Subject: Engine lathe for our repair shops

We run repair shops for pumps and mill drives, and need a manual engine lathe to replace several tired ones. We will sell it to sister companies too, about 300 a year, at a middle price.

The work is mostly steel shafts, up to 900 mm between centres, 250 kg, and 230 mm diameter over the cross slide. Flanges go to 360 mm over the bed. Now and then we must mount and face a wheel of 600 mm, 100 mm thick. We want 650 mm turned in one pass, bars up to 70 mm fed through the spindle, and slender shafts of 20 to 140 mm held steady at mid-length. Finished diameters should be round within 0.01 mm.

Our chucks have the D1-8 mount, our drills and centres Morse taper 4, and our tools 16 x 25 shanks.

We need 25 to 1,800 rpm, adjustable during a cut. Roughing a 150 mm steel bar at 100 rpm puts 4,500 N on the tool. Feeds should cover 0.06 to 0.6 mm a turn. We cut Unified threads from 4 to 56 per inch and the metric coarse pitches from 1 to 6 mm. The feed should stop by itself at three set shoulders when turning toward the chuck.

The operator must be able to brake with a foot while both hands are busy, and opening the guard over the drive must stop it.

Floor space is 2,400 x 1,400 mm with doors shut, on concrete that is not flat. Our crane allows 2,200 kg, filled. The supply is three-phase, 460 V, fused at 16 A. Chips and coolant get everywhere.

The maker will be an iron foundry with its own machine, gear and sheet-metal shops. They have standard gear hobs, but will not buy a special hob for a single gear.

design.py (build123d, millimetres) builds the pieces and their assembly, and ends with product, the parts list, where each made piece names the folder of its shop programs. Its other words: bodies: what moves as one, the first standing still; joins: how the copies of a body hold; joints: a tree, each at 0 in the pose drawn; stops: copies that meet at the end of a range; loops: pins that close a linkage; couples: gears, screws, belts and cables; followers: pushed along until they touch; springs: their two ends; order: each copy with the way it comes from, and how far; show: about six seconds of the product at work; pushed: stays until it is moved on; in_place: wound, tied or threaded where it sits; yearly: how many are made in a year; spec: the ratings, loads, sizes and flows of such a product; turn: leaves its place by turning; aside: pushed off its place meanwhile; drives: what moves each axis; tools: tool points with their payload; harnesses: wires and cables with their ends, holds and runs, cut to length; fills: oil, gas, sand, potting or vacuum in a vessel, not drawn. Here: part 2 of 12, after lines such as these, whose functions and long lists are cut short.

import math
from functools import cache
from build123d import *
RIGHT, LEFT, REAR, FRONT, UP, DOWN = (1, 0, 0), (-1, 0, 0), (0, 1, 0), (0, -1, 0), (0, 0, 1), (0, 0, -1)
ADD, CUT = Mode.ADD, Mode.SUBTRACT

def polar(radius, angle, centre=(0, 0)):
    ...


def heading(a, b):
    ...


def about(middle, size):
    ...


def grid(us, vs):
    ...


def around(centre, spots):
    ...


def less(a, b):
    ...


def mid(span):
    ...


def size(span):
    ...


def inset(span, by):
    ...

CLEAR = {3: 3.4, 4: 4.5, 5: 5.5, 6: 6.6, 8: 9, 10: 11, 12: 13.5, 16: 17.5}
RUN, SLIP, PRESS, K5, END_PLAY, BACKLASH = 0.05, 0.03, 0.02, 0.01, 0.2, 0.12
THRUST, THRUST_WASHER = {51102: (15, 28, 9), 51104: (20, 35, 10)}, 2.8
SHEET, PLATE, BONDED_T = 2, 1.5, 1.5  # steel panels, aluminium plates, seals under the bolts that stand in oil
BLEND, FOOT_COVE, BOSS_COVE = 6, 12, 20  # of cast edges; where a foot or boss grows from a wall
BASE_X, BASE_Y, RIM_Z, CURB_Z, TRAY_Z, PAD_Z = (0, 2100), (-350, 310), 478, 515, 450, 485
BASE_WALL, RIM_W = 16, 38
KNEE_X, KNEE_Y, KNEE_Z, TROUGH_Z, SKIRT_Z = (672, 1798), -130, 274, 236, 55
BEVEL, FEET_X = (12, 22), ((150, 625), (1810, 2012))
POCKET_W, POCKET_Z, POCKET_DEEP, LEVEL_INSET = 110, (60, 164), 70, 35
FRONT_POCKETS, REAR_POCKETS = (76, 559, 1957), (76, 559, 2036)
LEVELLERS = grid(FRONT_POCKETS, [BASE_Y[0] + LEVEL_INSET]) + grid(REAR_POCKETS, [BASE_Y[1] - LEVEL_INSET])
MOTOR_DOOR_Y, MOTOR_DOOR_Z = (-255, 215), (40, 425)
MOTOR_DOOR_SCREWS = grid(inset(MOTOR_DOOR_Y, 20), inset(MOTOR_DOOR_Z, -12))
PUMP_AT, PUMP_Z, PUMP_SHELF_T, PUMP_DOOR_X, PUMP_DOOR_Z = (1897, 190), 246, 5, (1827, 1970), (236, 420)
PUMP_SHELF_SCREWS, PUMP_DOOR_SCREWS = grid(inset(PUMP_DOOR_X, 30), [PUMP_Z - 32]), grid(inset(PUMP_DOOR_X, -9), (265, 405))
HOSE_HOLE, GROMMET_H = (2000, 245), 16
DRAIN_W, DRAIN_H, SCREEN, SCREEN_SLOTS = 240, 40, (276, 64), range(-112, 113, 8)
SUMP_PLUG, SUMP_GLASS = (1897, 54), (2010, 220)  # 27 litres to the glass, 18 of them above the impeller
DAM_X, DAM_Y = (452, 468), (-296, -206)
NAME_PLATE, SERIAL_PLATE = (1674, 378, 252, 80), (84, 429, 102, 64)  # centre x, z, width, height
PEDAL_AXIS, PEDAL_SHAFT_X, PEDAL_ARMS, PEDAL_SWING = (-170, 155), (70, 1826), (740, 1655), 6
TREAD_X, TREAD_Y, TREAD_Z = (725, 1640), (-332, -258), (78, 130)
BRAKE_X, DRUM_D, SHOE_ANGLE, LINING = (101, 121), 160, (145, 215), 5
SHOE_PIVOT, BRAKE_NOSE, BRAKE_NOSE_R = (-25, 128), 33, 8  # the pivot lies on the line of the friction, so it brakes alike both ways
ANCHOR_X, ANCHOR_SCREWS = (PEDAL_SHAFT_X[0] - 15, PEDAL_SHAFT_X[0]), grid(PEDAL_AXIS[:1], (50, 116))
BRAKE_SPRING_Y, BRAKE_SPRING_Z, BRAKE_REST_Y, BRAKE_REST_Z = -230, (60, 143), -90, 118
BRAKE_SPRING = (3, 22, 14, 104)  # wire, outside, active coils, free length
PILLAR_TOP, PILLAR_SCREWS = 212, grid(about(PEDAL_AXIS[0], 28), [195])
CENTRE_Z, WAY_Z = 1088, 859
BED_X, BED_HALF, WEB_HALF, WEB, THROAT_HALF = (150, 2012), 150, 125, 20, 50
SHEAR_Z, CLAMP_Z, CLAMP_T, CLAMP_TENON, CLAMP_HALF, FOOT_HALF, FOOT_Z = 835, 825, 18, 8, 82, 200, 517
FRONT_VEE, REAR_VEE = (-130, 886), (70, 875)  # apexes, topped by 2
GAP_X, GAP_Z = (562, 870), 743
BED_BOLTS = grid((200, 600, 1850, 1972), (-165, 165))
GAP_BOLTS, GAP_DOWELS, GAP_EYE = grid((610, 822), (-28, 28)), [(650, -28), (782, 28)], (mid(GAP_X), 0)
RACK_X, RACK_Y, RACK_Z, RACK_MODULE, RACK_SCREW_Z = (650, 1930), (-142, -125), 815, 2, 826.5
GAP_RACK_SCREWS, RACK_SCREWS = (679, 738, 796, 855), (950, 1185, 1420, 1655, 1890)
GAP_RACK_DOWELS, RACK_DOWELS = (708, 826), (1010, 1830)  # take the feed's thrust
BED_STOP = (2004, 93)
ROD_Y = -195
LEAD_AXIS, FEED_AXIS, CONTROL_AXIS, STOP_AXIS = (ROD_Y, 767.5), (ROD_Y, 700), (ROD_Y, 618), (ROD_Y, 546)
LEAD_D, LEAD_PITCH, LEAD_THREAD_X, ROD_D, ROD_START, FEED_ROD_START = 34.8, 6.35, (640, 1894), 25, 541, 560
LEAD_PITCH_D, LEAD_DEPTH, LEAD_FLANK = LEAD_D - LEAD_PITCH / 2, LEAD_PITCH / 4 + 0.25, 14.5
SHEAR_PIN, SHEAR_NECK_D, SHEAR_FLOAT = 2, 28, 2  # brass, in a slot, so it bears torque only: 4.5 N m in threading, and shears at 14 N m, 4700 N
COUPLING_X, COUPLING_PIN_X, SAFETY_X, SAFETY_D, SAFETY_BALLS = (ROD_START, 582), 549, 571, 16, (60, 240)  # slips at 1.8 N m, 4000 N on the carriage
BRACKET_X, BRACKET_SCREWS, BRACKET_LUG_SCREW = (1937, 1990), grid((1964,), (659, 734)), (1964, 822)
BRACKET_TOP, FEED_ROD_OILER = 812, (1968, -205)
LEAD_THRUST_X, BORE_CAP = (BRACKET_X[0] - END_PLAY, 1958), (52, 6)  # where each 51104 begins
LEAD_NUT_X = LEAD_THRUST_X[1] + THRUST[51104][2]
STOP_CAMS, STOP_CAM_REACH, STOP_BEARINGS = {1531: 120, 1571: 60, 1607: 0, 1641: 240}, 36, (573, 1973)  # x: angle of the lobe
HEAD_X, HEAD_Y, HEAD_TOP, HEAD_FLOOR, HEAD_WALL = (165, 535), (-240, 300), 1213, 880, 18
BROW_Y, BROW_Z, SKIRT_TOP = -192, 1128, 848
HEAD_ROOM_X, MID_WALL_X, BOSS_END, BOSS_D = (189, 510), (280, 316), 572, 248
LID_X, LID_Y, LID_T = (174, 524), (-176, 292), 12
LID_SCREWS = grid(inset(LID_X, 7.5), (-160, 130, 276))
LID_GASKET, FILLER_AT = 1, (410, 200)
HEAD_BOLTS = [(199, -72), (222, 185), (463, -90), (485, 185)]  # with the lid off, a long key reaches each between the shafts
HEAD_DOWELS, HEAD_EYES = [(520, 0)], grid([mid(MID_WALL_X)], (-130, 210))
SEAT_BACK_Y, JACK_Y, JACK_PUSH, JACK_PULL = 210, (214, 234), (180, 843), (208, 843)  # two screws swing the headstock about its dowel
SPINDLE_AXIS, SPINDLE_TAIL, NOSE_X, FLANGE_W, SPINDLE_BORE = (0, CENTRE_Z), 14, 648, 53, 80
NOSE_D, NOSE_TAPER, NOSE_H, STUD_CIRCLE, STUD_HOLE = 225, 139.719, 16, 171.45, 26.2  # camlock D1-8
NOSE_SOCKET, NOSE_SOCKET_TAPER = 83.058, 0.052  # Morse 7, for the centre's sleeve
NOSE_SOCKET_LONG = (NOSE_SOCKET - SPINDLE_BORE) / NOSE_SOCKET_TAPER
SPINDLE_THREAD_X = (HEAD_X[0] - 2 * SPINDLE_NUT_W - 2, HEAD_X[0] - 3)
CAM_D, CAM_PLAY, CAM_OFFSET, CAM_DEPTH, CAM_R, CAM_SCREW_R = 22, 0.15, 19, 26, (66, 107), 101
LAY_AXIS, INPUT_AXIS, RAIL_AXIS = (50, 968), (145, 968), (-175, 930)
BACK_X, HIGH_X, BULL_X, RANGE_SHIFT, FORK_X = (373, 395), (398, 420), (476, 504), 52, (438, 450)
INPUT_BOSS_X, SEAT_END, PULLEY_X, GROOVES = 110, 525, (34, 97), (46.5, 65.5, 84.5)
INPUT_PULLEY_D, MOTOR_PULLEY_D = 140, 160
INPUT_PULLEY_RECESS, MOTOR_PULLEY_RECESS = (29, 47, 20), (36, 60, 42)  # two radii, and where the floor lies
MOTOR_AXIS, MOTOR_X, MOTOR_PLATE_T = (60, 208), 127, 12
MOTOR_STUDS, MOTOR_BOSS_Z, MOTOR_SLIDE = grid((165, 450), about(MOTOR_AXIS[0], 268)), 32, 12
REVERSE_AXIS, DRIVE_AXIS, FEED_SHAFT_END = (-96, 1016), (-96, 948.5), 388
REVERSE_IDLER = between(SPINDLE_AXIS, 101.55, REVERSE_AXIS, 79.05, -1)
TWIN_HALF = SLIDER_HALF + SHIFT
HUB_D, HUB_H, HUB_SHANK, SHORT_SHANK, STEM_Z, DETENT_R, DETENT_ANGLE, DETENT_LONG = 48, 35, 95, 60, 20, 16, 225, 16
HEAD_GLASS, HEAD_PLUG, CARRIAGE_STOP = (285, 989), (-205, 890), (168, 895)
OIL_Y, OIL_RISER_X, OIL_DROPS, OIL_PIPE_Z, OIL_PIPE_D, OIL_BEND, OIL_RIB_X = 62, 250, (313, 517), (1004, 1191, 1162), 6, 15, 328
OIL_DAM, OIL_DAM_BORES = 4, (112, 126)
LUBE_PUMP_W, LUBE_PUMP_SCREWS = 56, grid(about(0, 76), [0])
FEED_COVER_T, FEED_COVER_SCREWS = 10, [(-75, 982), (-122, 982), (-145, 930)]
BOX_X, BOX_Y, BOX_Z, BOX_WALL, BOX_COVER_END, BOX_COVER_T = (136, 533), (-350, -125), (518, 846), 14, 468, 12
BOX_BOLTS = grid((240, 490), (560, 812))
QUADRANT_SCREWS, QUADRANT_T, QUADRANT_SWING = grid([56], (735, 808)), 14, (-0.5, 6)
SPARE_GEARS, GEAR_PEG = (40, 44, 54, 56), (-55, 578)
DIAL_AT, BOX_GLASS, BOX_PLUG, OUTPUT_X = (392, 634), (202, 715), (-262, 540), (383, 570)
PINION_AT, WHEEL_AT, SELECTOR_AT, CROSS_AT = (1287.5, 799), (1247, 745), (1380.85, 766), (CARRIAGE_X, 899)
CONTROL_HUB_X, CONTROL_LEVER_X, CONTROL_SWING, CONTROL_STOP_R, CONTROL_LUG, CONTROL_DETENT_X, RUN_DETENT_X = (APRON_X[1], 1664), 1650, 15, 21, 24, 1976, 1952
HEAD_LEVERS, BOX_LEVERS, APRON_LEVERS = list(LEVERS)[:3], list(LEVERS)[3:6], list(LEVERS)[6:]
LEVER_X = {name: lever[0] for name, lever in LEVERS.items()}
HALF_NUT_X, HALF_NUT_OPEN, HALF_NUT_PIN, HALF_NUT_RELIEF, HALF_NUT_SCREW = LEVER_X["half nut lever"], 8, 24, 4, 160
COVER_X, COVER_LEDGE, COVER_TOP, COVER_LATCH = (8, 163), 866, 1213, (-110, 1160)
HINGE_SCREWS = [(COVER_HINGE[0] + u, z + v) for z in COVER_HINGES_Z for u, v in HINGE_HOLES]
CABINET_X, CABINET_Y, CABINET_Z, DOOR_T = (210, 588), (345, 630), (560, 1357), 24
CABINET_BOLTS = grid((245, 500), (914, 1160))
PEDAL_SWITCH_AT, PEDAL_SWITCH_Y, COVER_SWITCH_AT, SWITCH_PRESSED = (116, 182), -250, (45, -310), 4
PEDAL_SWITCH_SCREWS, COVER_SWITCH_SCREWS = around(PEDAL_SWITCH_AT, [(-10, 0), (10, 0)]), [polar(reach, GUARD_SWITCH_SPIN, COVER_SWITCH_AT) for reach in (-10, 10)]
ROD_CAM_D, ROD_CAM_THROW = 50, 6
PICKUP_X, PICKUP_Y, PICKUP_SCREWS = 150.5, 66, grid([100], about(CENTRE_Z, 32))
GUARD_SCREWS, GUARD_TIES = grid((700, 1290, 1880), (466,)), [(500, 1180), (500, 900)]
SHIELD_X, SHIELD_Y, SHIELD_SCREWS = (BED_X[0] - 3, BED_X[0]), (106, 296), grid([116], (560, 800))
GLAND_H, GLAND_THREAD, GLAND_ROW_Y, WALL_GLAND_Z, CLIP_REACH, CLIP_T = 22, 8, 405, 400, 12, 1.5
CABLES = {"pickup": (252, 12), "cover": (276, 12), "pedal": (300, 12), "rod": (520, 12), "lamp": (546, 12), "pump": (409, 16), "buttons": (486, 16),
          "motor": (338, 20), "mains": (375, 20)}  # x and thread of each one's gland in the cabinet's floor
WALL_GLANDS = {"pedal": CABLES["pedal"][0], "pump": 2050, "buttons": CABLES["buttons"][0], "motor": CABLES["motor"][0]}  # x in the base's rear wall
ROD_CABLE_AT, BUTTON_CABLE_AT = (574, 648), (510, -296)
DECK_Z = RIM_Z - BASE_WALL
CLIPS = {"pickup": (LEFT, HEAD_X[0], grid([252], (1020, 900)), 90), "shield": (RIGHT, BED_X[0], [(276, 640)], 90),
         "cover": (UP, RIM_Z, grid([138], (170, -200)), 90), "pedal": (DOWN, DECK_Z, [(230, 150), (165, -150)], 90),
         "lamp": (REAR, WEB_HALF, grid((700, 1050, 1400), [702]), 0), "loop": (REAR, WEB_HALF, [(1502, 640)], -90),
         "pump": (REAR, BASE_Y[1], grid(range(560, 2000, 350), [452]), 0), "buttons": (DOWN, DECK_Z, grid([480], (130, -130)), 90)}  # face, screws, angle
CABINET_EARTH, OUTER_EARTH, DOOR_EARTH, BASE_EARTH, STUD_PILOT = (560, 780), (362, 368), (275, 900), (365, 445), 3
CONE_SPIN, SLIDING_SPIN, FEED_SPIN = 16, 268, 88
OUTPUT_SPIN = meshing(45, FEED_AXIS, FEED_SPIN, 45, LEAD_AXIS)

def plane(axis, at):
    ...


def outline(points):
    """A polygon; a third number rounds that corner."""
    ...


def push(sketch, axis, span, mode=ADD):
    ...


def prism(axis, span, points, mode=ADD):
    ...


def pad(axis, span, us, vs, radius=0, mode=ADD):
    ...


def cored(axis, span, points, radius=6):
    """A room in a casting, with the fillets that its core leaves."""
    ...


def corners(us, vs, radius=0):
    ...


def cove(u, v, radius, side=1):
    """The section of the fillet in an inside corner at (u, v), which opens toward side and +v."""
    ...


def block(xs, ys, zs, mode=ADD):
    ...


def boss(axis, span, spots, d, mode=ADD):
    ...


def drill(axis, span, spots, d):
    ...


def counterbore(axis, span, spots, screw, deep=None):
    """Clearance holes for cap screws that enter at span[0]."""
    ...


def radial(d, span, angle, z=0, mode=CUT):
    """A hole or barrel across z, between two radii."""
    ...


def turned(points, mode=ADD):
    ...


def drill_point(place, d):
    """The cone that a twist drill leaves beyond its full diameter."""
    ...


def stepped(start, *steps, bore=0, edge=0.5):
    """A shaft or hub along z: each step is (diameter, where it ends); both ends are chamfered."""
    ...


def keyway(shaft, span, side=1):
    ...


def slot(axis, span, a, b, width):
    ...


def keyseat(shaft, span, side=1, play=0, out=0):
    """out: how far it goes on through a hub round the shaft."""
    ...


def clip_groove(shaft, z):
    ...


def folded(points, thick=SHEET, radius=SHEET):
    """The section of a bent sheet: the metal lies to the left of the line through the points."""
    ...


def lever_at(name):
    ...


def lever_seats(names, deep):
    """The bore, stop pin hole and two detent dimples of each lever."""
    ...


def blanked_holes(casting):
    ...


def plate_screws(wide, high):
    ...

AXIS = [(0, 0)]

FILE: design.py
# ---- Base and brake
def make_base():
    (x0, x1), (y0, y1) = BASE_X, BASE_Y
    inner_y, tray_y, deck = inset(BASE_Y, BASE_WALL), inset(BASE_Y, RIM_W), TRAY_Z - BASE_WALL
    with BuildPart() as base:
        prism("y", BASE_Y, [(x0, 0), (x1, 0), (x1, RIM_Z), (BOX_X[1], RIM_Z), (BOX_X[1], CURB_Z), (x0, CURB_Z)])
        ends = base.edges().filter_by(Axis.Z).group_by(Axis.X)
        fillet(ends[0] + ends[-1] + base.edges().filter_by(lambda e: abs(e.center().Z - RIM_Z) < 0.1 and e.center().X > KNEE_X[0]), 8)
        prism("x", KNEE_X, [(y0, 0), (y0, TROUGH_Z), (KNEE_Y, TROUGH_Z, 20), (KNEE_Y, SKIRT_Z), (y1, SKIRT_Z), (y1, 0)], CUT)  # toe room
        loft([plane("y", y) * outline([(xs[0], 0), (xs[1], 0), (xs[1], top), (xs[0], top)])
              for y, xs, top in ((y0, inset(KNEE_X, -BEVEL[0]), KNEE_Z), (y0 + BEVEL[1], KNEE_X, TROUGH_Z))], ruled=True, mode=CUT)
        prism("x", (KNEE_X[1], x1), [(-40, 0), (-15, 30), (215, 30), (245, 0)], CUT)
        pad("z", (RIM_Z, CURB_Z), (x0 + 20, KNEE_X[0]), (y0 + 60, y1 - 20), 10, CUT)
        pad("z", (RIM_Z, CURB_Z), DAM_X, DAM_Y, 4)  # shuts the way under the gearbox to fingers, chips and coolant
        pad("z", (TRAY_Z, RIM_Z), (BOX_X[1], x1 - RIM_W), tray_y, 15, CUT)  # chip tray
        for xs in FEET_X:
            pad("z", (TRAY_Z, PAD_Z), xs, about(0, 2 * FOOT_HALF + 10), 8)  # pads for the bed
        floor = TROUGH_Z + BASE_WALL
        prism("x", KNEE_X, [(tray_y[0], RIM_Z), (tray_y[0], TRAY_Z + 6), (inner_y[0], deck), (inner_y[0], KNEE_Z + 6), (inner_y[0] + 16, floor, 10),
                            (inner_y[1], floor, 20), (inner_y[1], deck), (tray_y[1], TRAY_Z + 6), (tray_y[1], RIM_Z)], CUT)  # trough
        cored("z", (0, TROUGH_Z), corners(KNEE_X, (KNEE_Y + BASE_WALL, inner_y[1]), 15))
        step = BOX_X[1] - BASE_WALL
        cored("y", inner_y, [(x0 + BASE_WALL, BASE_WALL, 8), (KNEE_X[0] - BASE_WALL, BASE_WALL, 8), (KNEE_X[0] - BASE_WALL, deck, 8), (step, deck, 4),
                             (step, RIM_Z - BASE_WALL, 8), (x0 + BASE_WALL, RIM_Z - BASE_WALL, 8)])  # motor room
        cored("y", inner_y, corners(inset((KNEE_X[1], x1), BASE_WALL), (30 + BASE_WALL, deck), 8))  # coolant sump
        cored("z", (deck - 10, PAD_Z - 20), corners(inset(FEET_X[1], 18), about(0, 280), 15))
        for places, face, way in ((FRONT_POCKETS, y0, 1), (REAR_POCKETS, y1, -1)):
            for x in places:
                xs = about(x, POCKET_W)
                block((xs[0] - 10, min(xs[1] + 10, x1 - 10)), (face + way * 10, face + way * (POCKET_DEEP + 12)), (16 if x < KNEE_X[0] else 30, POCKET_Z[1] + 12))
                pad("y", (face, face + way * POCKET_DEEP), xs, POCKET_Z, 5, CUT)
                pad("y", (face, face + way * POCKET_DEEP), xs, (-10, 23), 5, CUT)
        drill("z", (0, POCKET_Z[0]), LEVELLERS, 16)
        pad("x", (x0, x0 + BASE_WALL + 8), MOTOR_DOOR_Y, MOTOR_DOOR_Z, 15, CUT)
        drill("x", (x0, x0 + BASE_WALL + 1), MOTOR_DOOR_SCREWS, 6)
        pad("z", (deck, RIM_Z), (PULLEY_X[0] - 9, PULLEY_X[1] + 15), (-25, 215), 10, CUT)  # belt slot
        boss("z", (BASE_WALL, MOTOR_BOSS_Z), MOTOR_STUDS, 40)
        drill("z", (0, MOTOR_BOSS_Z), MOTOR_STUDS, 16)
        boss("z", (BASE_WALL, BRAKE_SPRING_Z[0] + 10), [(mid(BRAKE_X), BRAKE_SPRING_Y)], 44)
        drill("z", (BRAKE_SPRING_Z[0], BRAKE_SPRING_Z[0] + 10), [(mid(BRAKE_X), BRAKE_SPRING_Y)], 24)
        boss("z", (BASE_WALL, BRAKE_REST_Z), [(mid(BRAKE_X), BRAKE_REST_Y)], 22)
        pad("x", (PEDAL_SHAFT_X[0], BRAKE_X[0] - END_PLAY), about(PEDAL_AXIS[0], 56), (8, PILLAR_TOP), 6)  # pedal shaft's pillar
        drill("x", (PEDAL_SHAFT_X[0], PEDAL_SHAFT_X[0] + 14), PILLAR_SCREWS, 6)
        drill("x", (PEDAL_SHAFT_X[0], BRAKE_X[0]), ANCHOR_SCREWS, 12)
        drill("z", (CURB_Z - 14, CURB_Z), COVER_SWITCH_SCREWS, 4)
        boss("x", (KNEE_X[1], PEDAL_SHAFT_X[1] + 10), [PEDAL_AXIS], 50)
        drill("x", (PEDAL_SHAFT_X[0], PEDAL_SHAFT_X[1] + END_PLAY), [PEDAL_AXIS], ROD_D)
        pad("y", (inner_y[1], y1), PUMP_DOOR_X, PUMP_DOOR_Z, 5, CUT)
        drill("y", (y1 - 14, y1), PUMP_SHELF_SCREWS + PUMP_DOOR_SCREWS, 6)
        block((KNEE_X[1], KNEE_X[1] + BASE_WALL), about(0, DRAIN_W), (floor, floor + DRAIN_H), CUT)  # drain to the sump, level with the trough's floor
        for side in (-1, 1):  # guides of its screen
            lip, edge, x = side * (DRAIN_W / 2 + 4), side * (SCREEN[0] / 2 + 1), KNEE_X[1]
            prism("z", (floor, floor + DRAIN_H), [(x - 4, lip), (x - 4, edge), (x, edge), (x, edge + side * 10), (x - 14, edge + side * 10), (x - 14, lip)])
        drill("y", (inner_y[1], y1), [SUMP_GLASS], 20)
        drill("z", (deck, TRAY_Z), [HOSE_HOLE], 30)
        drill("z", (deck - 1, PAD_Z), BED_BOLTS, 16)
        drill("y", (tray_y[1], y1), GUARD_SCREWS, 8)
        drill("y", (y0, y0 + 10), [(x + u, z + v) for x, z, wide, high in (NAME_PLATE, SERIAL_PLATE) for u, v in plate_screws(wide, high)], 4)
        drill("y", (inner_y[1] - 8, y1), [SUMP_PLUG], 12)
        boss("z", (RIM_Z, CURB_Z), [BUTTON_CABLE_AT], 34)  # ways of the cables
        drill("z", (deck, CURB_Z), [BUTTON_CABLE_AT], 13)
        for name, x in WALL_GLANDS.items():
            drill("y", (inner_y[1], y1), [(x, WALL_GLAND_Z)], CABLES[name][1])
        drill("y", (y1 - 12, y1), CLIPS["pump"][2], 4)
        drill("z", (DECK_Z, PAD_Z), CLIPS["cover"][2] + CLIPS["pedal"][2] + CLIPS["buttons"][2], 4)
        drill("y", (inner_y[1], y1), [BASE_EARTH], 6)
    return base.part


def blank_plate(wide, high, screwed=True):
    with BuildPart() as plate:
        pad("z", (0, PLATE), about(0, wide), about(0, high), 2)
        if screwed:
            drill("z", (0, PLATE), plate_screws(wide, high), CLEAR[4])
    return plate.part


def make_name_plate():
    return blank_plate(*NAME_PLATE[2:])


def make_serial_plate():
    return blank_plate(*SERIAL_PLATE[2:])


def vents(us, vs, length):
    with BuildSketch() as sketch:
        with Locations(*grid(us, vs)):
            SlotOverall(length, 6)
    return sketch.sketch


def make_motor_cover():
    with BuildPart() as cover:
        pad("x", (-SHEET, 0), inset(MOTOR_DOOR_Y, -15), inset(MOTOR_DOOR_Z, -24), 10)
        drill("x", (-SHEET, 0), MOTOR_DOOR_SCREWS, CLEAR[6])
        push(vents((-160, -20, 120), range(130, 350, 30), 110), "x", (-SHEET, 0), CUT)
    return cover.part


def make_pump_cover():
    ys = (BASE_Y[1], BASE_Y[1] + SHEET)
    with BuildPart() as cover:
        pad("y", ys, inset(PUMP_DOOR_X, -20), (PUMP_Z + 2, PUMP_DOOR_Z[1] + 12), 8)
        drill("y", ys, PUMP_DOOR_SCREWS, CLEAR[6])
        push(vents([mid(PUMP_DOOR_X)], range(260, 380, 25), 90), "y", ys, CUT)
    return cover.part


def pump_bolts():
    return [polar(PUMP_PCD / 2, a, PUMP_AT) for a in range(45, 360, 90)]


def make_pump_shelf():  # slides in under the pump's flange
    zs, back = (PUMP_Z - PUMP_SHELF_T, PUMP_Z), BASE_Y[1] + PUMP_SHELF_T
    with BuildPart() as shelf:
        prism("x", inset(PUMP_DOOR_X, 2), folded([(back, PUMP_Z - 55), (back, PUMP_Z), (PUMP_AT[1] - 60, PUMP_Z)], PUMP_SHELF_T, PUMP_SHELF_T))
        slot("z", zs, (PUMP_AT[0], PUMP_AT[1] - 70), PUMP_AT, PUMP_CUT / 2 + 6)  # round the pump's stem
        drill("z", zs, pump_bolts(), 6)
        drill("y", (BASE_Y[1], back), PUMP_SHELF_SCREWS, CLEAR[6])
    return shelf.part


def make_drain_strainer():  # a comb that lifts out of its guides; 6 litres a minute pass with 8 mm standing in the trough
    with BuildPart() as screen:
        pad("z", (0, SHEET), about(0, SCREEN[0]), (0, SCREEN[1]), 3)
        with BuildSketch():
            with Locations(*grid(SCREEN_SLOTS, [0])):
                SlotOverall(2 * DRAIN_H, 3, rotation=90)
        extrude(amount=SHEET, mode=CUT)
    return screen.part


def motor_bolts():
    return grid((MOTOR_X + MOTOR_C, MOTOR_X + MOTOR_C + MOTOR_B), about(MOTOR_AXIS[0], MOTOR_A))


def make_motor_plate():  # takes IEC 132S feet; lowered on its studs it tightens the belts, slid back it resets the brake
    zs = (-MOTOR_PLATE_T, 0)
    with BuildPart() as plate:
        pad("z", zs, (140, 475), about(MOTOR_AXIS[0] - MOTOR_SLIDE / 2, 308 + MOTOR_SLIDE), 10)
        for x, y in MOTOR_STUDS:
            slot("z", zs, (x, y - MOTOR_SLIDE), (x, y), CLEAR[16])
        drill("z", zs, motor_bolts(), 10)
    return plate.part


def pulley_rim(pitch_d):
    """The rim of a pulley for three B belts, from its left face."""
    top, points = pitch_d / 2 + 4.2, []
    for z in (x - PULLEY_X[0] for x in GROOVES):
        points += [(top, z - 8.5), (top - 15, z - 3.04), (top - 15, z + 3.04), (top, z + 8.5)]
    return [(top, 0), *points, (top, size(PULLEY_X))]


def pulley_screw(bore, pitch_d):
    """The set screw's thread, at the foot of a hole from the middle groove."""
    radial(8, (0, bore / 2 + 21), 180, GROOVES[1] - PULLEY_X[0])
    radial(CLEAR[8], (bore / 2 + 21, pitch_d / 2 + 5), 180, GROOVES[1] - PULLEY_X[0])


def make_motor_pulley():  # with the brake drum
    wide, end, (a, b, floor) = size(PULLEY_X), MOTOR_X - 2 - PULLEY_X[0], MOTOR_PULLEY_RECESS
    with BuildPart() as pulley:
        turned([(19, 0), *pulley_rim(MOTOR_PULLEY_D), (DRUM_D / 2, wide), (DRUM_D / 2, end), (b + 1, end), (b, floor, 6), (a, floor, 6), (a - 1, end), (19, end)])
        keyway(38, (0, end))
        pulley_screw(38, MOTOR_PULLEY_D)
    return pulley.part


def make_pedal_shaft():
    with BuildPart() as shaft:
        stepped(0, (ROD_D - RUN, size(PEDAL_SHAFT_X)), edge=1)
        drill("y", about(0, ROD_D), [(0, x - PEDAL_SHAFT_X[0]) for x in (mid(BRAKE_X), *PEDAL_ARMS)], 8 - PRESS)
    return shaft.part


@cache
def make_pedal_arm():
    reach, under = TREAD_Y[0] + 25 - PEDAL_AXIS[0], TREAD_Z[1] - 3 - PEDAL_AXIS[1]
    with BuildPart() as arm:
        prism("x", about(0, 40), [(0, 15), (-80, under, 20), (reach, under), (reach, under - 22), (-72, under - 22, 30), (0, -15)])
        boss("x", about(0, 40), AXIS, 50)
        drill("x", about(0, 40), AXIS, ROD_D)
        drill("z", about(0, 52), AXIS, 8)
    return arm.part


TREAD_SECTION = folded([(size(TREAD_Y), 0), (0, 0), (0, -size(TREAD_Z))], 3, 22)
CHEQUER, CHEQUERS = (14, 4.5, 1.5), [((57.5 + 32 * k, y), 45 if (k + row) % 2 else -45) for k in range(26) for row, y in enumerate((38, 61))]


def make_tread():
    long, wide, high = CHEQUER
    with BuildPart() as tread:
        prism("x", (0, size(TREAD_X)), TREAD_SECTION)
        for z, mode in ((0, ADD), (-3, CUT)):  # embossed chequers
            with BuildSketch(Plane.XY.offset(z)):
                with Locations(*[Location(spot, angle) for spot, angle in CHEQUERS]):
                    Rectangle(long + 2 * high, wide + 2 * high)
            extrude(amount=high, taper=45, mode=mode)
    return tread.part


def shoe_swing():
    """How far the pedal's nose turns the shoe."""
    nose, rise = polar(BRAKE_NOSE, PEDAL_SWING, PEDAL_AXIS), PEDAL_AXIS[1] - SHOE_PIVOT[1]
    return math.degrees(math.acos(rise / math.dist(SHOE_PIVOT, nose))) + 90 - heading(SHOE_PIVOT, nose)


def shoe_centre():
    """The drum's centre as the applied shoe sees it, from its pivot."""
    return polar(math.dist(SHOE_PIVOT, MOTOR_AXIS), heading(SHOE_PIVOT, MOTOR_AXIS) + shoe_swing())


def make_brake_arm():  # its nose lifts the shoe's tail
    xs, (stop, rest) = about(0, size(BRAKE_X)), less((BRAKE_REST_Y, BRAKE_REST_Z), PEDAL_AXIS)
    tail, seat = BRAKE_SPRING_Y - PEDAL_AXIS[0], BRAKE_SPRING_Z[1] - PEDAL_AXIS[1]
    with BuildPart() as arm:
        prism("x", xs, [(tail - 14, seat), (tail - 14, 10), (tail + 10, 10), (0, 20), (18, 2), (BRAKE_NOSE, 2), (stop + 14, rest + 14), (stop + 14, rest), (55, rest), (0, seat)])
        boss("x", xs, AXIS, 46)
        boss("x", xs, [(BRAKE_NOSE, 0)], 2 * BRAKE_NOSE_R)
        drill("x", xs, AXIS, ROD_D)
        drill("z", about(0, 52), AXIS, 8)
    return arm.part


def make_brake_shoe():  # multiplies the pedal's torque by 3.4: 300 N on the tread brake with 42 N m; its weight releases it
    xs, (nose, under) = about(0, size(BRAKE_X)), less((PEDAL_AXIS[0] + BRAKE_NOSE, PEDAL_AXIS[1] + BRAKE_NOSE_R), SHOE_PIVOT)
    upper, lower = (polar(DRUM_D / 2, a, shoe_centre()) for a in SHOE_ANGLE)
    with BuildPart() as shoe:
        prism("x", xs, [(nose - 7, under), (nose - 7, under + 14), (-30, 72, 20), (-22, 118, 30), polar(DRUM_D / 2 + 20, SHOE_ANGLE[0], shoe_centre()), upper, lower, (14, 0), (-12, -10), (-56, under, 20)])
        boss("x", xs, AXIS, 42)
        drill("x", xs, [shoe_centre()], DRUM_D + 2 * LINING)
        drill("x", xs, AXIS, 20)
    return shoe.part


def make_brake_anchor():  # goes on after the motor is in
    (y, low), (_, high), (u, v) = *ANCHOR_SCREWS, SHOE_PIVOT
    with BuildPart() as anchor:
        prism("x", ANCHOR_X, [(y - 24, low - 22, 8), (y + 30, low - 22, 8), (u + 22, v - 20, 16), (u + 22, v + 22, 20), (y - 24, high + 22, 8)])
        drill("x", ANCHOR_X, ANCHOR_SCREWS, CLEAR[12])
        drill("x", ANCHOR_X, [SHOE_PIVOT], 20)
    return anchor.part


def make_brake_stud():  # z = 0 at the shoe's face
    clip = size(BRAKE_X) + END_PLAY
    with BuildPart() as pin:
        stepped(ANCHOR_X[0] - BRAKE_X[0], (20 + 2 * PRESS, ANCHOR_X[1] - BRAKE_X[0]), (30, -END_PLAY), (20 - RUN, clip + 5))
        clip_groove(20, clip)
    return pin.part


def make_switch_bracket():  # carries the pedal's switch
    x, zs = PEDAL_SHAFT_X[0], (PEDAL_SWITCH_AT[1] - 12, PILLAR_TOP - 4)
    with BuildPart() as bracket:
        prism("z", zs, folded([(PEDAL_SWITCH_AT[0] + 22, PEDAL_SWITCH_Y), (x, PEDAL_SWITCH_Y), (x, PEDAL_AXIS[0] + 26)], 3, 3))
        drill("x", (x - 3, x), PILLAR_SCREWS, CLEAR[6])
        drill("y", (PEDAL_SWITCH_Y - 3, PEDAL_SWITCH_Y), PEDAL_SWITCH_SCREWS, 4)
    return bracket.part


def coil_spring(wire, d, high):  # the room that the coils take
    with BuildPart() as spring:
        boss("z", (0, high), AXIS, d)
        drill("z", (0, high), AXIS, d - 2 * wire)
    return spring.part


def make_brake_spring():
    return coil_spring(*BRAKE_SPRING[:2], size(BRAKE_SPRING_Z))


def make_brake_lining():
    with BuildPart() as lining:
        with BuildSketch(Plane.XZ):
            with Locations((DRUM_D / 2 + LINING / 2, 0)):
                Rectangle(LINING, size(BRAKE_X))
        revolve(axis=Axis.Z, revolution_arc=size(SHOE_ANGLE))
    return lining.part


# ---- Bed
def bed_section(bottom):
    """Two vees and two flats on a box: the outer pair guides the saddle, the inner pair the tailstock."""
    (fy, fz), (ry, rz) = FRONT_VEE, REAR_VEE
    return [(-WEB_HALF, bottom), (-WEB_HALF, SHEAR_Z), (-BED_HALF, SHEAR_Z), (-BED_HALF, fz - BED_HALF - fy), (fy - 2, fz - 2), (fy + 2, fz - 2), (fy + fz - WAY_Z, WAY_Z),
            (ry - rz + WAY_Z, WAY_Z), (ry - 2, rz - 2), (ry + 2, rz - 2), (ry + rz - WAY_Z, WAY_Z), (BED_HALF, WAY_Z), (BED_HALF, SHEAR_Z), (WEB_HALF, SHEAR_Z), (WEB_HALF, bottom)]


def throat(floor):
    room = WEB_HALF - WEB
    return [(-THROAT_HALF, WAY_Z), (-THROAT_HALF, CLAMP_Z), (-room, CLAMP_Z, 6), (-room, floor), (room, floor), (room, CLAMP_Z, 6), (THROAT_HALF, CLAMP_Z), (THROAT_HALF, WAY_Z)]


def make_bed():
    (x0, x1), room = BED_X, WEB_HALF - WEB
    with BuildPart() as bed:
        prism("x", BED_X, bed_section(PAD_Z))
        prism("y", about(0, 2 * WEB_HALF), [(FEET_X[0][1], PAD_Z), (FEET_X[0][1], 510), (860, 510, 40), (985, 575, 40), (1762, 575, 30), (FEET_X[1][0], 550), (FEET_X[1][0], PAD_Z)], CUT)
        for xs in FEET_X:
            pad("z", (PAD_Z, FOOT_Z), xs, about(0, 2 * FOOT_HALF), 8)
            prism("x", xs, cove(WEB_HALF, FOOT_Z, FOOT_COVE))
        for xs in zip(FEET_X[1], about(STOP_BEARINGS[1], 40)):  # to both sides of the stop rod's bearing
            prism("x", xs, cove(-WEB_HALF, FOOT_Z, FOOT_COVE, -1))
        block((x0, GAP_X[0]), about(0, 2 * BED_HALF), (WAY_Z, FRONT_VEE[1]), CUT)  # seat of the headstock
        block((x0, HEAD_X[1]), (-BED_HALF, -WEB_HALF), (SHEAR_Z, SKIRT_TOP), CUT)  # room for the gearbox
        prism("x", (x0, HEAD_X[1]), [(WEB_HALF, 770), (SEAT_BACK_Y, 822), (SEAT_BACK_Y, WAY_Z), (WEB_HALF, WAY_Z)])
        drill("y", (SEAT_BACK_Y - 28, SEAT_BACK_Y), [JACK_PULL], 10)
        block(GAP_X, about(0, 2 * BED_HALF), (GAP_Z, FRONT_VEE[1]), CUT)
        prism("x", (GAP_X[1], x1 - WEB), throat(785), CUT)
        pad("x", (x1 - WEB, x1), about(0, 2 * THROAT_HALF), (800, WAY_Z + 30), 20, CUT)
        prism("x", (x1 - WEB, x1), [(-CLAMP_HALF, 798, 10), (CLAMP_HALF, 798, 10), (CLAMP_HALF, CLAMP_Z), (-CLAMP_HALF, CLAMP_Z)], CUT)  # the clamp plates slide in here
        pad("x", (x1 - 3, x1), about(0, 130), (610, 740), 60, CUT)
        for xs, top in (((x0 + WEB, 345), CLAMP_Z), ((361, GAP_X[0] - WEB), CLAMP_Z), ((GAP_X[0], GAP_X[1] - 4), GAP_Z - 26)):
            cored("z", (PAD_Z - 10, top), corners(xs, about(0, 2 * room), 15))
        bay = 180
        for k in range(5):  # chip holes between diagonal ribs
            x, side = GAP_X[1] + 20 + bay * (k + 1), (-1) ** k
            prism("z", (PAD_Z, 786), [(x - bay + 12, side * room, 8), (x + bay - 12, side * room, 8), (x, -side * (room - 12), 8)], CUT)
        for x, way in ((GAP_X[1] + 14, 1), (x1 - WEB, -1)):
            prism("z", (PAD_Z, 786), [(x, -room, 8), (x + way * (bay - 8), -room, 8), (x, room - 12, 8)], CUT)
        counterbore("z", (FOOT_Z, PAD_Z), BED_BOLTS, 16)
        drill("z", (GAP_Z - 26, GAP_Z), GAP_BOLTS, 12)
        drill("z", (WAY_Z - 30, WAY_Z), HEAD_BOLTS, 16)
        drill("z", (WAY_Z - 28, WAY_Z), [BED_STOP], 8)
        drill("y", (-WEB_HALF, -room), grid(RACK_SCREWS, [RACK_SCREW_Z]), 6)
        drill("y", (-WEB_HALF, 14 - WEB_HALF), grid(RACK_DOWELS, [RACK_SCREW_Z]), 10 - PRESS)
        drill("y", (-WEB_HALF, -room), [BRACKET_LUG_SCREW], 8)
        drill("y", (-WEB_HALF, -room), BRACKET_SCREWS, CLEAR[8])
        drill("y", (-WEB_HALF, -room), BOX_BOLTS, 12)
        drill("x", (x0, x0 + WEB), QUADRANT_SCREWS, 10)
        drill("x", (x0, x0 + WEB), [GEAR_PEG], 12)
        drill("z", (PAD_Z, FOOT_Z), stop_bearing_screws(), 6)
        drill("z", (GAP_Z - 26, GAP_Z), GAP_DOWELS, 10 - PRESS)
        drill("z", (CLAMP_Z, WAY_Z), HEAD_DOWELS, 10 - PRESS)
        drill("x", (x0, x0 + 14), SHIELD_SCREWS, 6)
        drill("y", about(0, 2 * WEB_HALF), [ROD_CABLE_AT], 12)
        drill("y", (WEB_HALF - 12, WEB_HALF), CLIPS["lamp"][2] + CLIPS["loop"][2], 4)
    return bed.part


def make_gap_block():
    xs = inset(GAP_X, 0.1)
    with BuildPart() as gap:
        prism("x", xs, bed_section(GAP_Z))
        prism("x", xs, throat(CLAMP_Z - CLAMP_T - END_PLAY), CUT)  # T-slot for the steady's clamp plate
        block(xs, about(0, 2 * THROAT_HALF), (GAP_Z + 28, CLAMP_Z), CUT)
        counterbore("z", (GAP_Z + 28, GAP_Z), GAP_BOLTS, 12)
        drill("y", (-WEB_HALF, WEB - WEB_HALF), grid(GAP_RACK_SCREWS, [RACK_SCREW_Z]), 6)
        drill("y", (-WEB_HALF, 14 - WEB_HALF), grid(GAP_RACK_DOWELS, [RACK_SCREW_Z]), 10 - PRESS)
        drill("z", (GAP_Z, GAP_Z + 28), GAP_DOWELS, 10)
        drill("z", (GAP_Z, GAP_Z + 28), [GAP_EYE], 12)  # for an eye bolt
    return gap.part


def rack(xs, screws, dowels):
    """Teeth down; the origin is on the pitch line, at the left end of the face that lies on the bed."""
    pitch, lean, ys = math.pi * RACK_MODULE, math.tan(math.radians(20)), (-size(RACK_Y), 0)
    first = (PINION_AT[0] - xs[0]) % pitch - pitch
    low, high = -RACK_MODULE, 1.25 * RACK_MODULE
    with BuildPart() as bar:
        block((0, size(xs)), ys, (low, SHEAR_Z - RACK_Z))
        with BuildSketch(Plane.XZ):
            with Locations(*[(first + k * pitch, 0) for k in range(int(size(xs) / pitch) + 3)]):
                Polygon((-pitch / 4 + low * lean, low), (pitch / 4 - low * lean, low), (pitch / 4 - high * lean, high), (-pitch / 4 + high * lean, high), align=None)
        extrude(amount=size(RACK_Y), mode=CUT)
        counterbore("y", ys, [(x - xs[0], RACK_SCREW_Z - RACK_Z) for x in screws], 6)
        drill("y", ys, [(x - xs[0], RACK_SCREW_Z - RACK_Z) for x in dowels], 10)
    return bar.part


def make_rack():
    return rack((GAP_X[1], RACK_X[1]), RACK_SCREWS, RACK_DOWELS)


def make_gap_rack():
    return rack((RACK_X[0], GAP_X[1] - 0.1), GAP_RACK_SCREWS, GAP_RACK_DOWELS)


def leadscrew_blank():
    start, end, collar, nut = (x - ROD_START for x in (*LEAD_THREAD_X, LEAD_THRUST_X[0], LEAD_NUT_X))
    with BuildPart() as screw:
        stepped(0, (SHEAR_NECK_D, 22), (LEAD_D, start - 10), (27, start), (LEAD_D, end), (27, end + 14), (LEAD_D, collar), (20 - SLIP, nut - 3), (13, nut), (16, nut + 18))
        drill("z", (0, OUTPUT_X[1] - ROD_START + 2), AXIS, 20)
        slot("y", about(0, LEAD_D), *grid([0], about(15, SHEAR_FLOAT)), SHEAR_PIN)
    return screw.part


def make_leadscrew():  # Acme 1 3/8 inch, 4 tpi
    groove = HALF_NUT_X + LEAD_PITCH * OUTPUT_SPIN / 360
    with BuildPart() as screw:
        add(leadscrew_blank())
        helical_groove(LEAD_PITCH_D, LEAD_PITCH, LEAD_DEPTH, LEAD_DEPTH, LEAD_FLANK, inset([x - groove for x in LEAD_THREAD_X], LEAD_PITCH), Pos(0, 0, groove - ROD_START))
    return screw.part


def keyed_rod(start, *first):
    with BuildPart() as rod:
        stepped(0, *first, (ROD_D - RUN, BRACKET_X[0] - start - END_PLAY), (20 - RUN, BRACKET_X[1] - 2 - start))
        keyseat(ROD_D, (-10, BRACKET_X[0] - start - 12), play=RUN)
    return rod.part


def make_feed_rod():
    with BuildPart() as rod:
        add(keyed_rod(FEED_ROD_START, (SAFETY_D - RUN, COUPLING_X[1] + END_PLAY - FEED_ROD_START)))
        for angle in SAFETY_BALLS:
            radial(4, (SAFETY_D / 2 - 2, SAFETY_D / 2), angle, SAFETY_X - FEED_ROD_START)
    return rod.part


def make_control_rod():
    start = BOX_X[1] - 10
    with BuildPart() as rod:
        add(keyed_rod(start))
        radial(4, (8, 11), -90, CONTROL_DETENT_X - start)  # detent of the off position
        for swing in (-CONTROL_SWING, CONTROL_SWING):  # and those of forward and reverse
            radial(4, (8, 11), swing - 90, RUN_DETENT_X - start)
    return rod.part


def make_feed_coupling():  # a safety clutch: two sprung balls drive the rod
    rod, long = FEED_ROD_START - 1 - COUPLING_X[0], size(COUPLING_X)
    with BuildPart() as sleeve:
        stepped(0, (40, rod), (50, long), bore=SAFETY_D)
        drill("z", (0, rod), AXIS, 20)
        radial(4, about(0, 42), FEED_SPIN + 90, COUPLING_PIN_X - COUPLING_X[0])
        for angle in SAFETY_BALLS:
            radial(8, (0, 26), angle, SAFETY_X - COUPLING_X[0])
    return sleeve.part


def make_switch_cam():
    with BuildPart() as cam:
        boss("z", (0, 10), [(0, ROD_CAM_THROW)], ROD_CAM_D)
        drill("z", (0, 10), AXIS, ROD_D)
        radial(6, (0, ROD_CAM_D), 90, 5)
    return cam.part


def make_end_bracket():
    x0, x1 = BRACKET_X
    with BuildPart() as bracket:
        prism("x", BRACKET_X, [(-WEB_HALF, 640), (-165, 585, 10), (-230, 585, 8), (-230, 797, 10), (-212, BRACKET_TOP, 10), (-143, BRACKET_TOP, 2), (-143, 833), (-WEB_HALF, 833)])
        drill("x", BRACKET_X, [LEAD_AXIS], 20)
        for seat in ((x0, LEAD_THRUST_X[0] + THRUST[51104][2]), (LEAD_THRUST_X[1], x1)):  # the leadscrew's thrust bearings
            drill("x", seat, [LEAD_AXIS], THRUST[51104][1] + 1)
        drill("x", (x1 - BORE_CAP[1], x1), [LEAD_AXIS], BORE_CAP[0])
        drill("x", BRACKET_X, [FEED_AXIS, CONTROL_AXIS], 20)
        drill("y", (-143, -WEB_HALF), [BRACKET_LUG_SCREW], CLEAR[8])
        drill("y", (-WEB_HALF - 22, -WEB_HALF), BRACKET_SCREWS, 8)
        drill("y", (-230, ROD_Y), bracket_oilers(), 6)
        blanked_holes("End bracket")
        drill("z", (FEED_AXIS[1], BRACKET_TOP), [FEED_ROD_OILER], 6)  # leads oil past the leadscrew to the feed rod
        drill_point(put(DOWN, FEED_AXIS[1], FEED_ROD_OILER), 6)
        drill("z", (585, CONTROL_AXIS[1]), grid((CONTROL_DETENT_X, RUN_DETENT_X), [ROD_Y]), 8)
    return bracket.part


def bracket_oilers():
    return [(1958, LEAD_AXIS[1]), (1965, CONTROL_AXIS[1])]


def stop_bearing_screws():
    return [(x + u, -140) for x in STOP_BEARINGS for u in (-9, 9)]


@cache
def make_stop_bearing():
    drop, xs = FOOT_Z - STOP_AXIS[1], about(0, 34)
    with BuildPart() as bearing:
        prism("x", xs, [(-28, drop), (-28, 30, 24), (28, 30, 24), (28, drop + 12, 4), (66, drop + 12), (66, drop)])
        drill("x", xs, AXIS, ROD_D)
        drill("z", (0, 30), AXIS, 8)
        drill("z", (drop, drop + 12), [(x - STOP_BEARINGS[0], y - ROD_Y) for x, y in stop_bearing_screws()[:2]], CLEAR[6])
    return bearing.part


def make_stop_rod():
    with BuildPart() as rod:
        stepped(-17, (ROD_D - RUN, size(STOP_BEARINGS) + 17), edge=1)
        for angle in range(30, 360, 60):  # detents
            radial(4, (10.5, 13), angle, size(STOP_BEARINGS))
    return rod.part


@cache
def make_stop_cam():  # turned to the front, its lobe covers the whole thickness of the trip lever
    with BuildPart() as cam:
        with BuildSketch() as side:
            Circle(23.5)
            SlotCenterPoint((STOP_CAM_REACH / 2, 0), (STOP_CAM_REACH - 9, 0), 18)
            offset(amount=7)
            offset(amount=-7)
        push(side.sketch, "z", about(0, 24))
        drill("z", about(0, 24), AXIS, ROD_D)
        radial(8, (0, STOP_CAM_REACH + 1), 0)
    return cam.part


@cache
def make_stop_knob():
    with BuildPart() as knob:
        stepped(-9, (56, 9), bore=ROD_D, edge=1.5)
        drill("z", about(0, 18), [polar(32, a) for a in range(30, 360, 60)], 16)
        radial(8, (0, 30), 0)
    return knob.part


# ---- Headstock
def head_section(top, front=HEAD_Y[0]):
    return [(front, BROW_Z), (BROW_Y, top), (HEAD_Y[1], top)]


def cap_screws():
    """The front cap is screwed on from inside, past the bull gear, so that it goes in and comes out with the spindle."""
    return [polar(113, a) for a in (30, 150, 210, 330)]


def input_cap_screws():
    return [polar(39, a) for a in (90, 210, 330)]

def make_headstock():
    (x0, x1), (y0, y1), (room0, room1), (wall0, wall1) = HEAD_X, HEAD_Y, HEAD_ROOM_X, MID_WALL_X
    front, rear = inset(HEAD_Y, HEAD_WALL)
    seat = HEAD_TOP - LID_T - LID_GASKET
    with BuildPart() as head:
        prism("x", HEAD_X, [(y1, WAY_Z), (-BED_HALF - 2, WAY_Z), (-BED_HALF - 2, SKIRT_TOP), (y0, SKIRT_TOP), *[(*p, 6) for p in head_section(HEAD_TOP)]])
        fillet(head.edges().group_by(Axis.X)[-1].filter_by(lambda edge: edge.center().Z > HEAD_FLOOR), BLEND - 1)
        boss("x", (x1 - BLEND, BOSS_END), [SPINDLE_AXIS], BOSS_D)
        revolve(plane("y", 0) * outline([(x, CENTRE_Z + r, *radius) for r, x, *radius in cove(BOSS_D / 2, x1, BOSS_COVE)]), Axis((0, *SPINDLE_AXIS), RIGHT))
        block((x0, BOSS_END), HEAD_Y, (HEAD_TOP, HEAD_TOP + 2 * BOSS_COVE), CUT)
        boss("x", (INPUT_BOSS_X, x0), [INPUT_AXIS], 94)
        boss("y", (y1, CABINET_Y[0]), CABINET_BOLTS, 50)
        for xs in ((room0, wall0), (wall1, room1)):
            cored("x", xs, [(front, HEAD_FLOOR, 8), (rear, HEAD_FLOOR, 8), (rear, HEAD_TOP), (LID_Y[0] + 8, HEAD_TOP), (LID_Y[0] + 8, seat - 14, 3), (BROW_Y + 6, seat - 14, 8),
                            (front, BROW_Z - 6, 8)], 3)
        block((wall1, OIL_RIB_X), about(OIL_Y, 32), (CENTRE_Z, seat))
        boss("x", (wall1, wall1 + OIL_DAM), [SPINDLE_AXIS], 160)
        block((room0 - 6, room0 + 4), about(HEAD_BOLTS[0][1], 32), (HEAD_FLOOR, seat), CUT)  # room for a bolt's head and the cutter of its seat
        pad("z", (JACK_PUSH[1] - 14, WAY_Z), (JACK_PUSH[0] - 13, JACK_PULL[0] + 13), JACK_Y, 3)  # lug of the aligning screws
        pad("z", (seat, HEAD_TOP), inset(LID_X, -0.5), inset(LID_Y, -0.5), 8, CUT)
        pad("x", inset(MID_WALL_X, -4), (front, front + 28), (HEAD_FLOOR + 10, 1030), 8, CUT)  # oil passage
        boss("y", (front, y0 + HUB_SHANK - 12 - END_PLAY), [lever_at(n) for n in HEAD_LEVERS], 30)
        lever_seats(HEAD_LEVERS, HUB_SHANK)
        drill("y", (y0, front), [HEAD_GLASS], 20)
        drill("x", (room1, x1), [HEAD_PLUG], 12)
        drill("x", (x1 - 16, x1), [CARRIAGE_STOP], 10 - K5)
        for span, d in zip(((wall1, OIL_RIB_X), (room1, BOSS_END)), OIL_DAM_BORES):  # dams: the pumped oil can leave only through the rollers
            drill("x", span, [SPINDLE_AXIS], d)
        for span, d in (((x0, room0), 150), ((wall0, wall1 - 6), 150 - PRESS), ((wall1 - 6, wall1), 138), ((room1 + OIL_DAM, BOSS_END), 156), ((BOSS_END - 38, BOSS_END), 170 - PRESS)):
            drill("x", span, [SPINDLE_AXIS], d)
        drill("x", (room1, BOSS_END), around(SPINDLE_AXIS, cap_screws()), CLEAR[6])
        drill("x", (room1, BOSS_END), [(0, CENTRE_Z - 93)], 8)  # oil returns from the labyrinth
        for span, d in (((INPUT_BOSS_X, INPUT_BOSS_X + 16), 62), ((INPUT_BOSS_X, wall1), 55), ((room1, SEAT_END), 47), ((room1, SEAT_END + 1), 40)):
            drill("x", span, [INPUT_AXIS], d)
        drill("x", (INPUT_BOSS_X, INPUT_BOSS_X + 15), [(INPUT_AXIS[0] + u, INPUT_AXIS[1] + v) for u, v in input_cap_screws()], 6)
        drill("x", (x0, SEAT_END), [LAY_AXIS], 47)
        drill("x", (x0, x0 + BORE_CAP[1]), [LAY_AXIS], BORE_CAP[0])
        blanked_holes("Headstock")
        drill("x", (room1, SEAT_END + 1), [LAY_AXIS], 40)
        drill("x", (x0, wall1 - 4), [REVERSE_AXIS, DRIVE_AXIS], 42)
        drill("x", MID_WALL_X, [REVERSE_AXIS, DRIVE_AXIS], 36)
        drill("x", (x0, SEAT_END), [RAIL_AXIS], 16)
        boss("x", (LEVER_X["reverse lever"] + TWIN_HALF - 1, wall0), [REVERSE_IDLER], 26)
        drill("x", (wall0 - 10, wall0 + 14), [REVERSE_IDLER], 12)
        drill("x", (x0, room0), [REVERSE_IDLER], 20)  # plugged way for tap and key
        drill("z", (WAY_Z, HEAD_FLOOR), HEAD_BOLTS, CLEAR[16])
        drill("y", JACK_Y, [JACK_PUSH], 10)
        drill("y", JACK_Y, [JACK_PULL], CLEAR[10])
        drill("z", (seat - 16, seat), LID_SCREWS, 6)
        drill("y", (CABINET_Y[0] - 25, CABINET_Y[0]), CABINET_BOLTS, 10)
        drill("y", (y1 - 14, y1), HINGE_SCREWS, 6)
        drill("x", (x0, x0 + 18), [COVER_LATCH], 12)
        drill("x", (x0, x0 + 14), PICKUP_SCREWS, 6)
        drill("x", (x0, x0 + 14), FEED_COVER_SCREWS, 6)
        drill("x", (x0, x0 + 12), CLIPS["pickup"][2], 4)
        drill("x", (x0, wall0 + 14), around(LAY_AXIS, LUBE_PUMP_SCREWS), 6)
        drill("x", (x0, room0), around(LAY_AXIS, LUBE_PUMP_SCREWS), 12)  # plugged ways for tap and key
        block((wall0, OIL_RIB_X), about(OIL_Y, 8), (OIL_PIPE_Z[1] - OIL_PIPE_D / 2, seat), CUT)  # oil ways to the taper bearings
        pad("z", (OIL_PIPE_Z[1] - 20, seat), (room1 - 10, OIL_DROPS[1] + 4), about(OIL_Y, 8.4), 4, CUT)
        drill("z", (CENTRE_Z + 15, seat), grid(OIL_DROPS, [OIL_Y]), 5)
        drill("z", (OIL_PIPE_Z[2] - 4, seat), [(OIL_DROPS[1], OIL_Y)], 6.5)
        drill("z", (WAY_Z, WAY_Z + 12), HEAD_DOWELS, 10)
        drill("z", (seat - 24, seat), HEAD_EYES, 12)  # for eye bolts
        with Locations(*[brow() * Pos(u, v, -4) for u, v in plate_screws(*BROW_PLATE)]):
            Cylinder(2, 8, mode=CUT)
    return head.part


BROW_PLATE = (346, 46)


def brow():
    """The place of the plate on the headstock's sloping brow."""
    slope = heading((HEAD_Y[0], BROW_Z), (BROW_Y, HEAD_TOP))
    return Pos(mid(HEAD_X) + 2, *polar(38, slope, (HEAD_Y[0], BROW_Z))) * Rot(slope, 0, 0)


def make_brow_plate():
    return blank_plate(*BROW_PLATE)


def make_headstock_plate():
    ys = (HEAD_Y[0] - PLATE, HEAD_Y[0])
    with BuildPart() as plate:
        pad("y", ys, inset(HEAD_X, 11), (881, BROW_Z - 2), 2)
        drill("y", ys, [lever_at(n) for n in HEAD_LEVERS], HUB_D + 2)
        drill("y", ys, [HEAD_GLASS], 34)
    return plate.part


def make_headstock_lid():
    with BuildPart() as lid:
        pad("z", (-LID_T, 0), LID_X, LID_Y, 8)
        counterbore("z", (0, -LID_T), LID_SCREWS, 6)
        drill("z", (-LID_T, 0), [FILLER_AT], 20)
    return lid.part


def make_lid_gasket():
    zs = (0, LID_GASKET)
    with BuildPart() as gasket:
        pad("z", zs, LID_X, LID_Y, 8)
        pad("z", zs, HEAD_ROOM_X, (LID_Y[0] + 8, HEAD_Y[1] - HEAD_WALL), 4, CUT)
        drill("z", zs, LID_SCREWS, CLEAR[6])
    return gasket.part


def make_oil_pipe():  # from the pump, over the middle wall, to the front bearing
    start, top, end = (z - OIL_PIPE_Z[0] for z in OIL_PIPE_Z)
    jet, reach = (x - OIL_RISER_X for x in OIL_DROPS)
    with BuildPart() as pipe:
        add(bent_rod([(0, 0, start), (0, 0, top), (reach, 0, top), (reach, 0, end)], OIL_BEND, OIL_PIPE_D, OIL_PIPE_D - 2))
        drill("z", (top - OIL_PIPE_D, top), [(jet, 0)], 2.5)
    return pipe.part


def make_feed_shaft_cover():  # keeps the two feed shafts' bearings and the fork rail in
    zs = (-FEED_COVER_T, 0)
    with BuildPart() as cover:
        prism("z", zs, [(-64, 916, 24), (-64, 1046, 28), (-124, 1046, 28), (-192, 940, 12), (-192, 916, 12)])
        drill("z", (-1, 0), [REVERSE_AXIS, DRIVE_AXIS], 36)
        drill("z", zs, [DRIVE_AXIS], 22)
        drill("z", (zs[0], zs[0] + 7), [DRIVE_AXIS], 35)  # seat of a lip seal 20 x 35 x 7
        drill("z", zs, FEED_COVER_SCREWS, CLEAR[6])
    return cover.part


def make_tool_mat():
    with BuildPart() as mat:
        pad("z", (0, 3), (290, LID_X[1] + 4), (LID_Y[0], 110), 8)
    return mat.part


def cam_places():
    """Each camlock cam lies beside a stud hole, parallel to its radius."""
    return [Rot(0, 0, a) * Pos(0, CAM_OFFSET, -CAM_DEPTH) * Rot(0, 90, 0) for a in range(0, 360, 60)]


def make_spindle():  # the origin lies on the face of the D1-8 nose
    small = NOSE_TAPER / 2 - NOSE_H * math.tan(math.radians(7.125))
    steps = [*zip((96, 100), SPINDLE_THREAD_X), (97, HEAD_X[0] + 2), (100, MID_WALL_X[1]), (102, BULL_X[1]), (109.6, BOSS_END - 40), (110 + K5, BOSS_END), (130, NOSE_X - FLANGE_W)]
    with BuildPart() as spindle:
        stepped(SPINDLE_TAIL - NOSE_X, *[(d, x - NOSE_X) for d, x in steps], (NOSE_D, 0), bore=SPINDLE_BORE, edge=1.5)
        turned([(SPINDLE_BORE / 2, 0), (NOSE_TAPER / 2, 0), (small, NOSE_H), (SPINDLE_BORE / 2, NOSE_H)])
        turned([(0, NOSE_H), (NOSE_SOCKET / 2, NOSE_H), (SPINDLE_BORE / 2, NOSE_H - NOSE_SOCKET_LONG), (0, NOSE_H - NOSE_SOCKET_LONG)], CUT)
        drill("z", (6 - FLANGE_W, 0), [polar(STUD_CIRCLE / 2, a) for a in range(0, 360, 60)], STUD_HOLE)
        drill("z", (NOSE_H - 14, NOSE_H), [polar(55, a) for a in range(15, 360, 60)], 10)
        with Locations(*cam_places()):
            with Locations((0, 0, CAM_R[0] + 25)):
                Cylinder(CAM_D / 2, 50, mode=CUT)
            with Locations(Pos(-CAM_DEPTH / 2, 0, CAM_SCREW_R) * Rot(0, 90, 0)):
                Cylinder(3, CAM_DEPTH, mode=CUT)
        keyseat(102, (BULL_X[1] - 80 - NOSE_X, BULL_X[1] - 10 - NOSE_X))
    return spindle.part
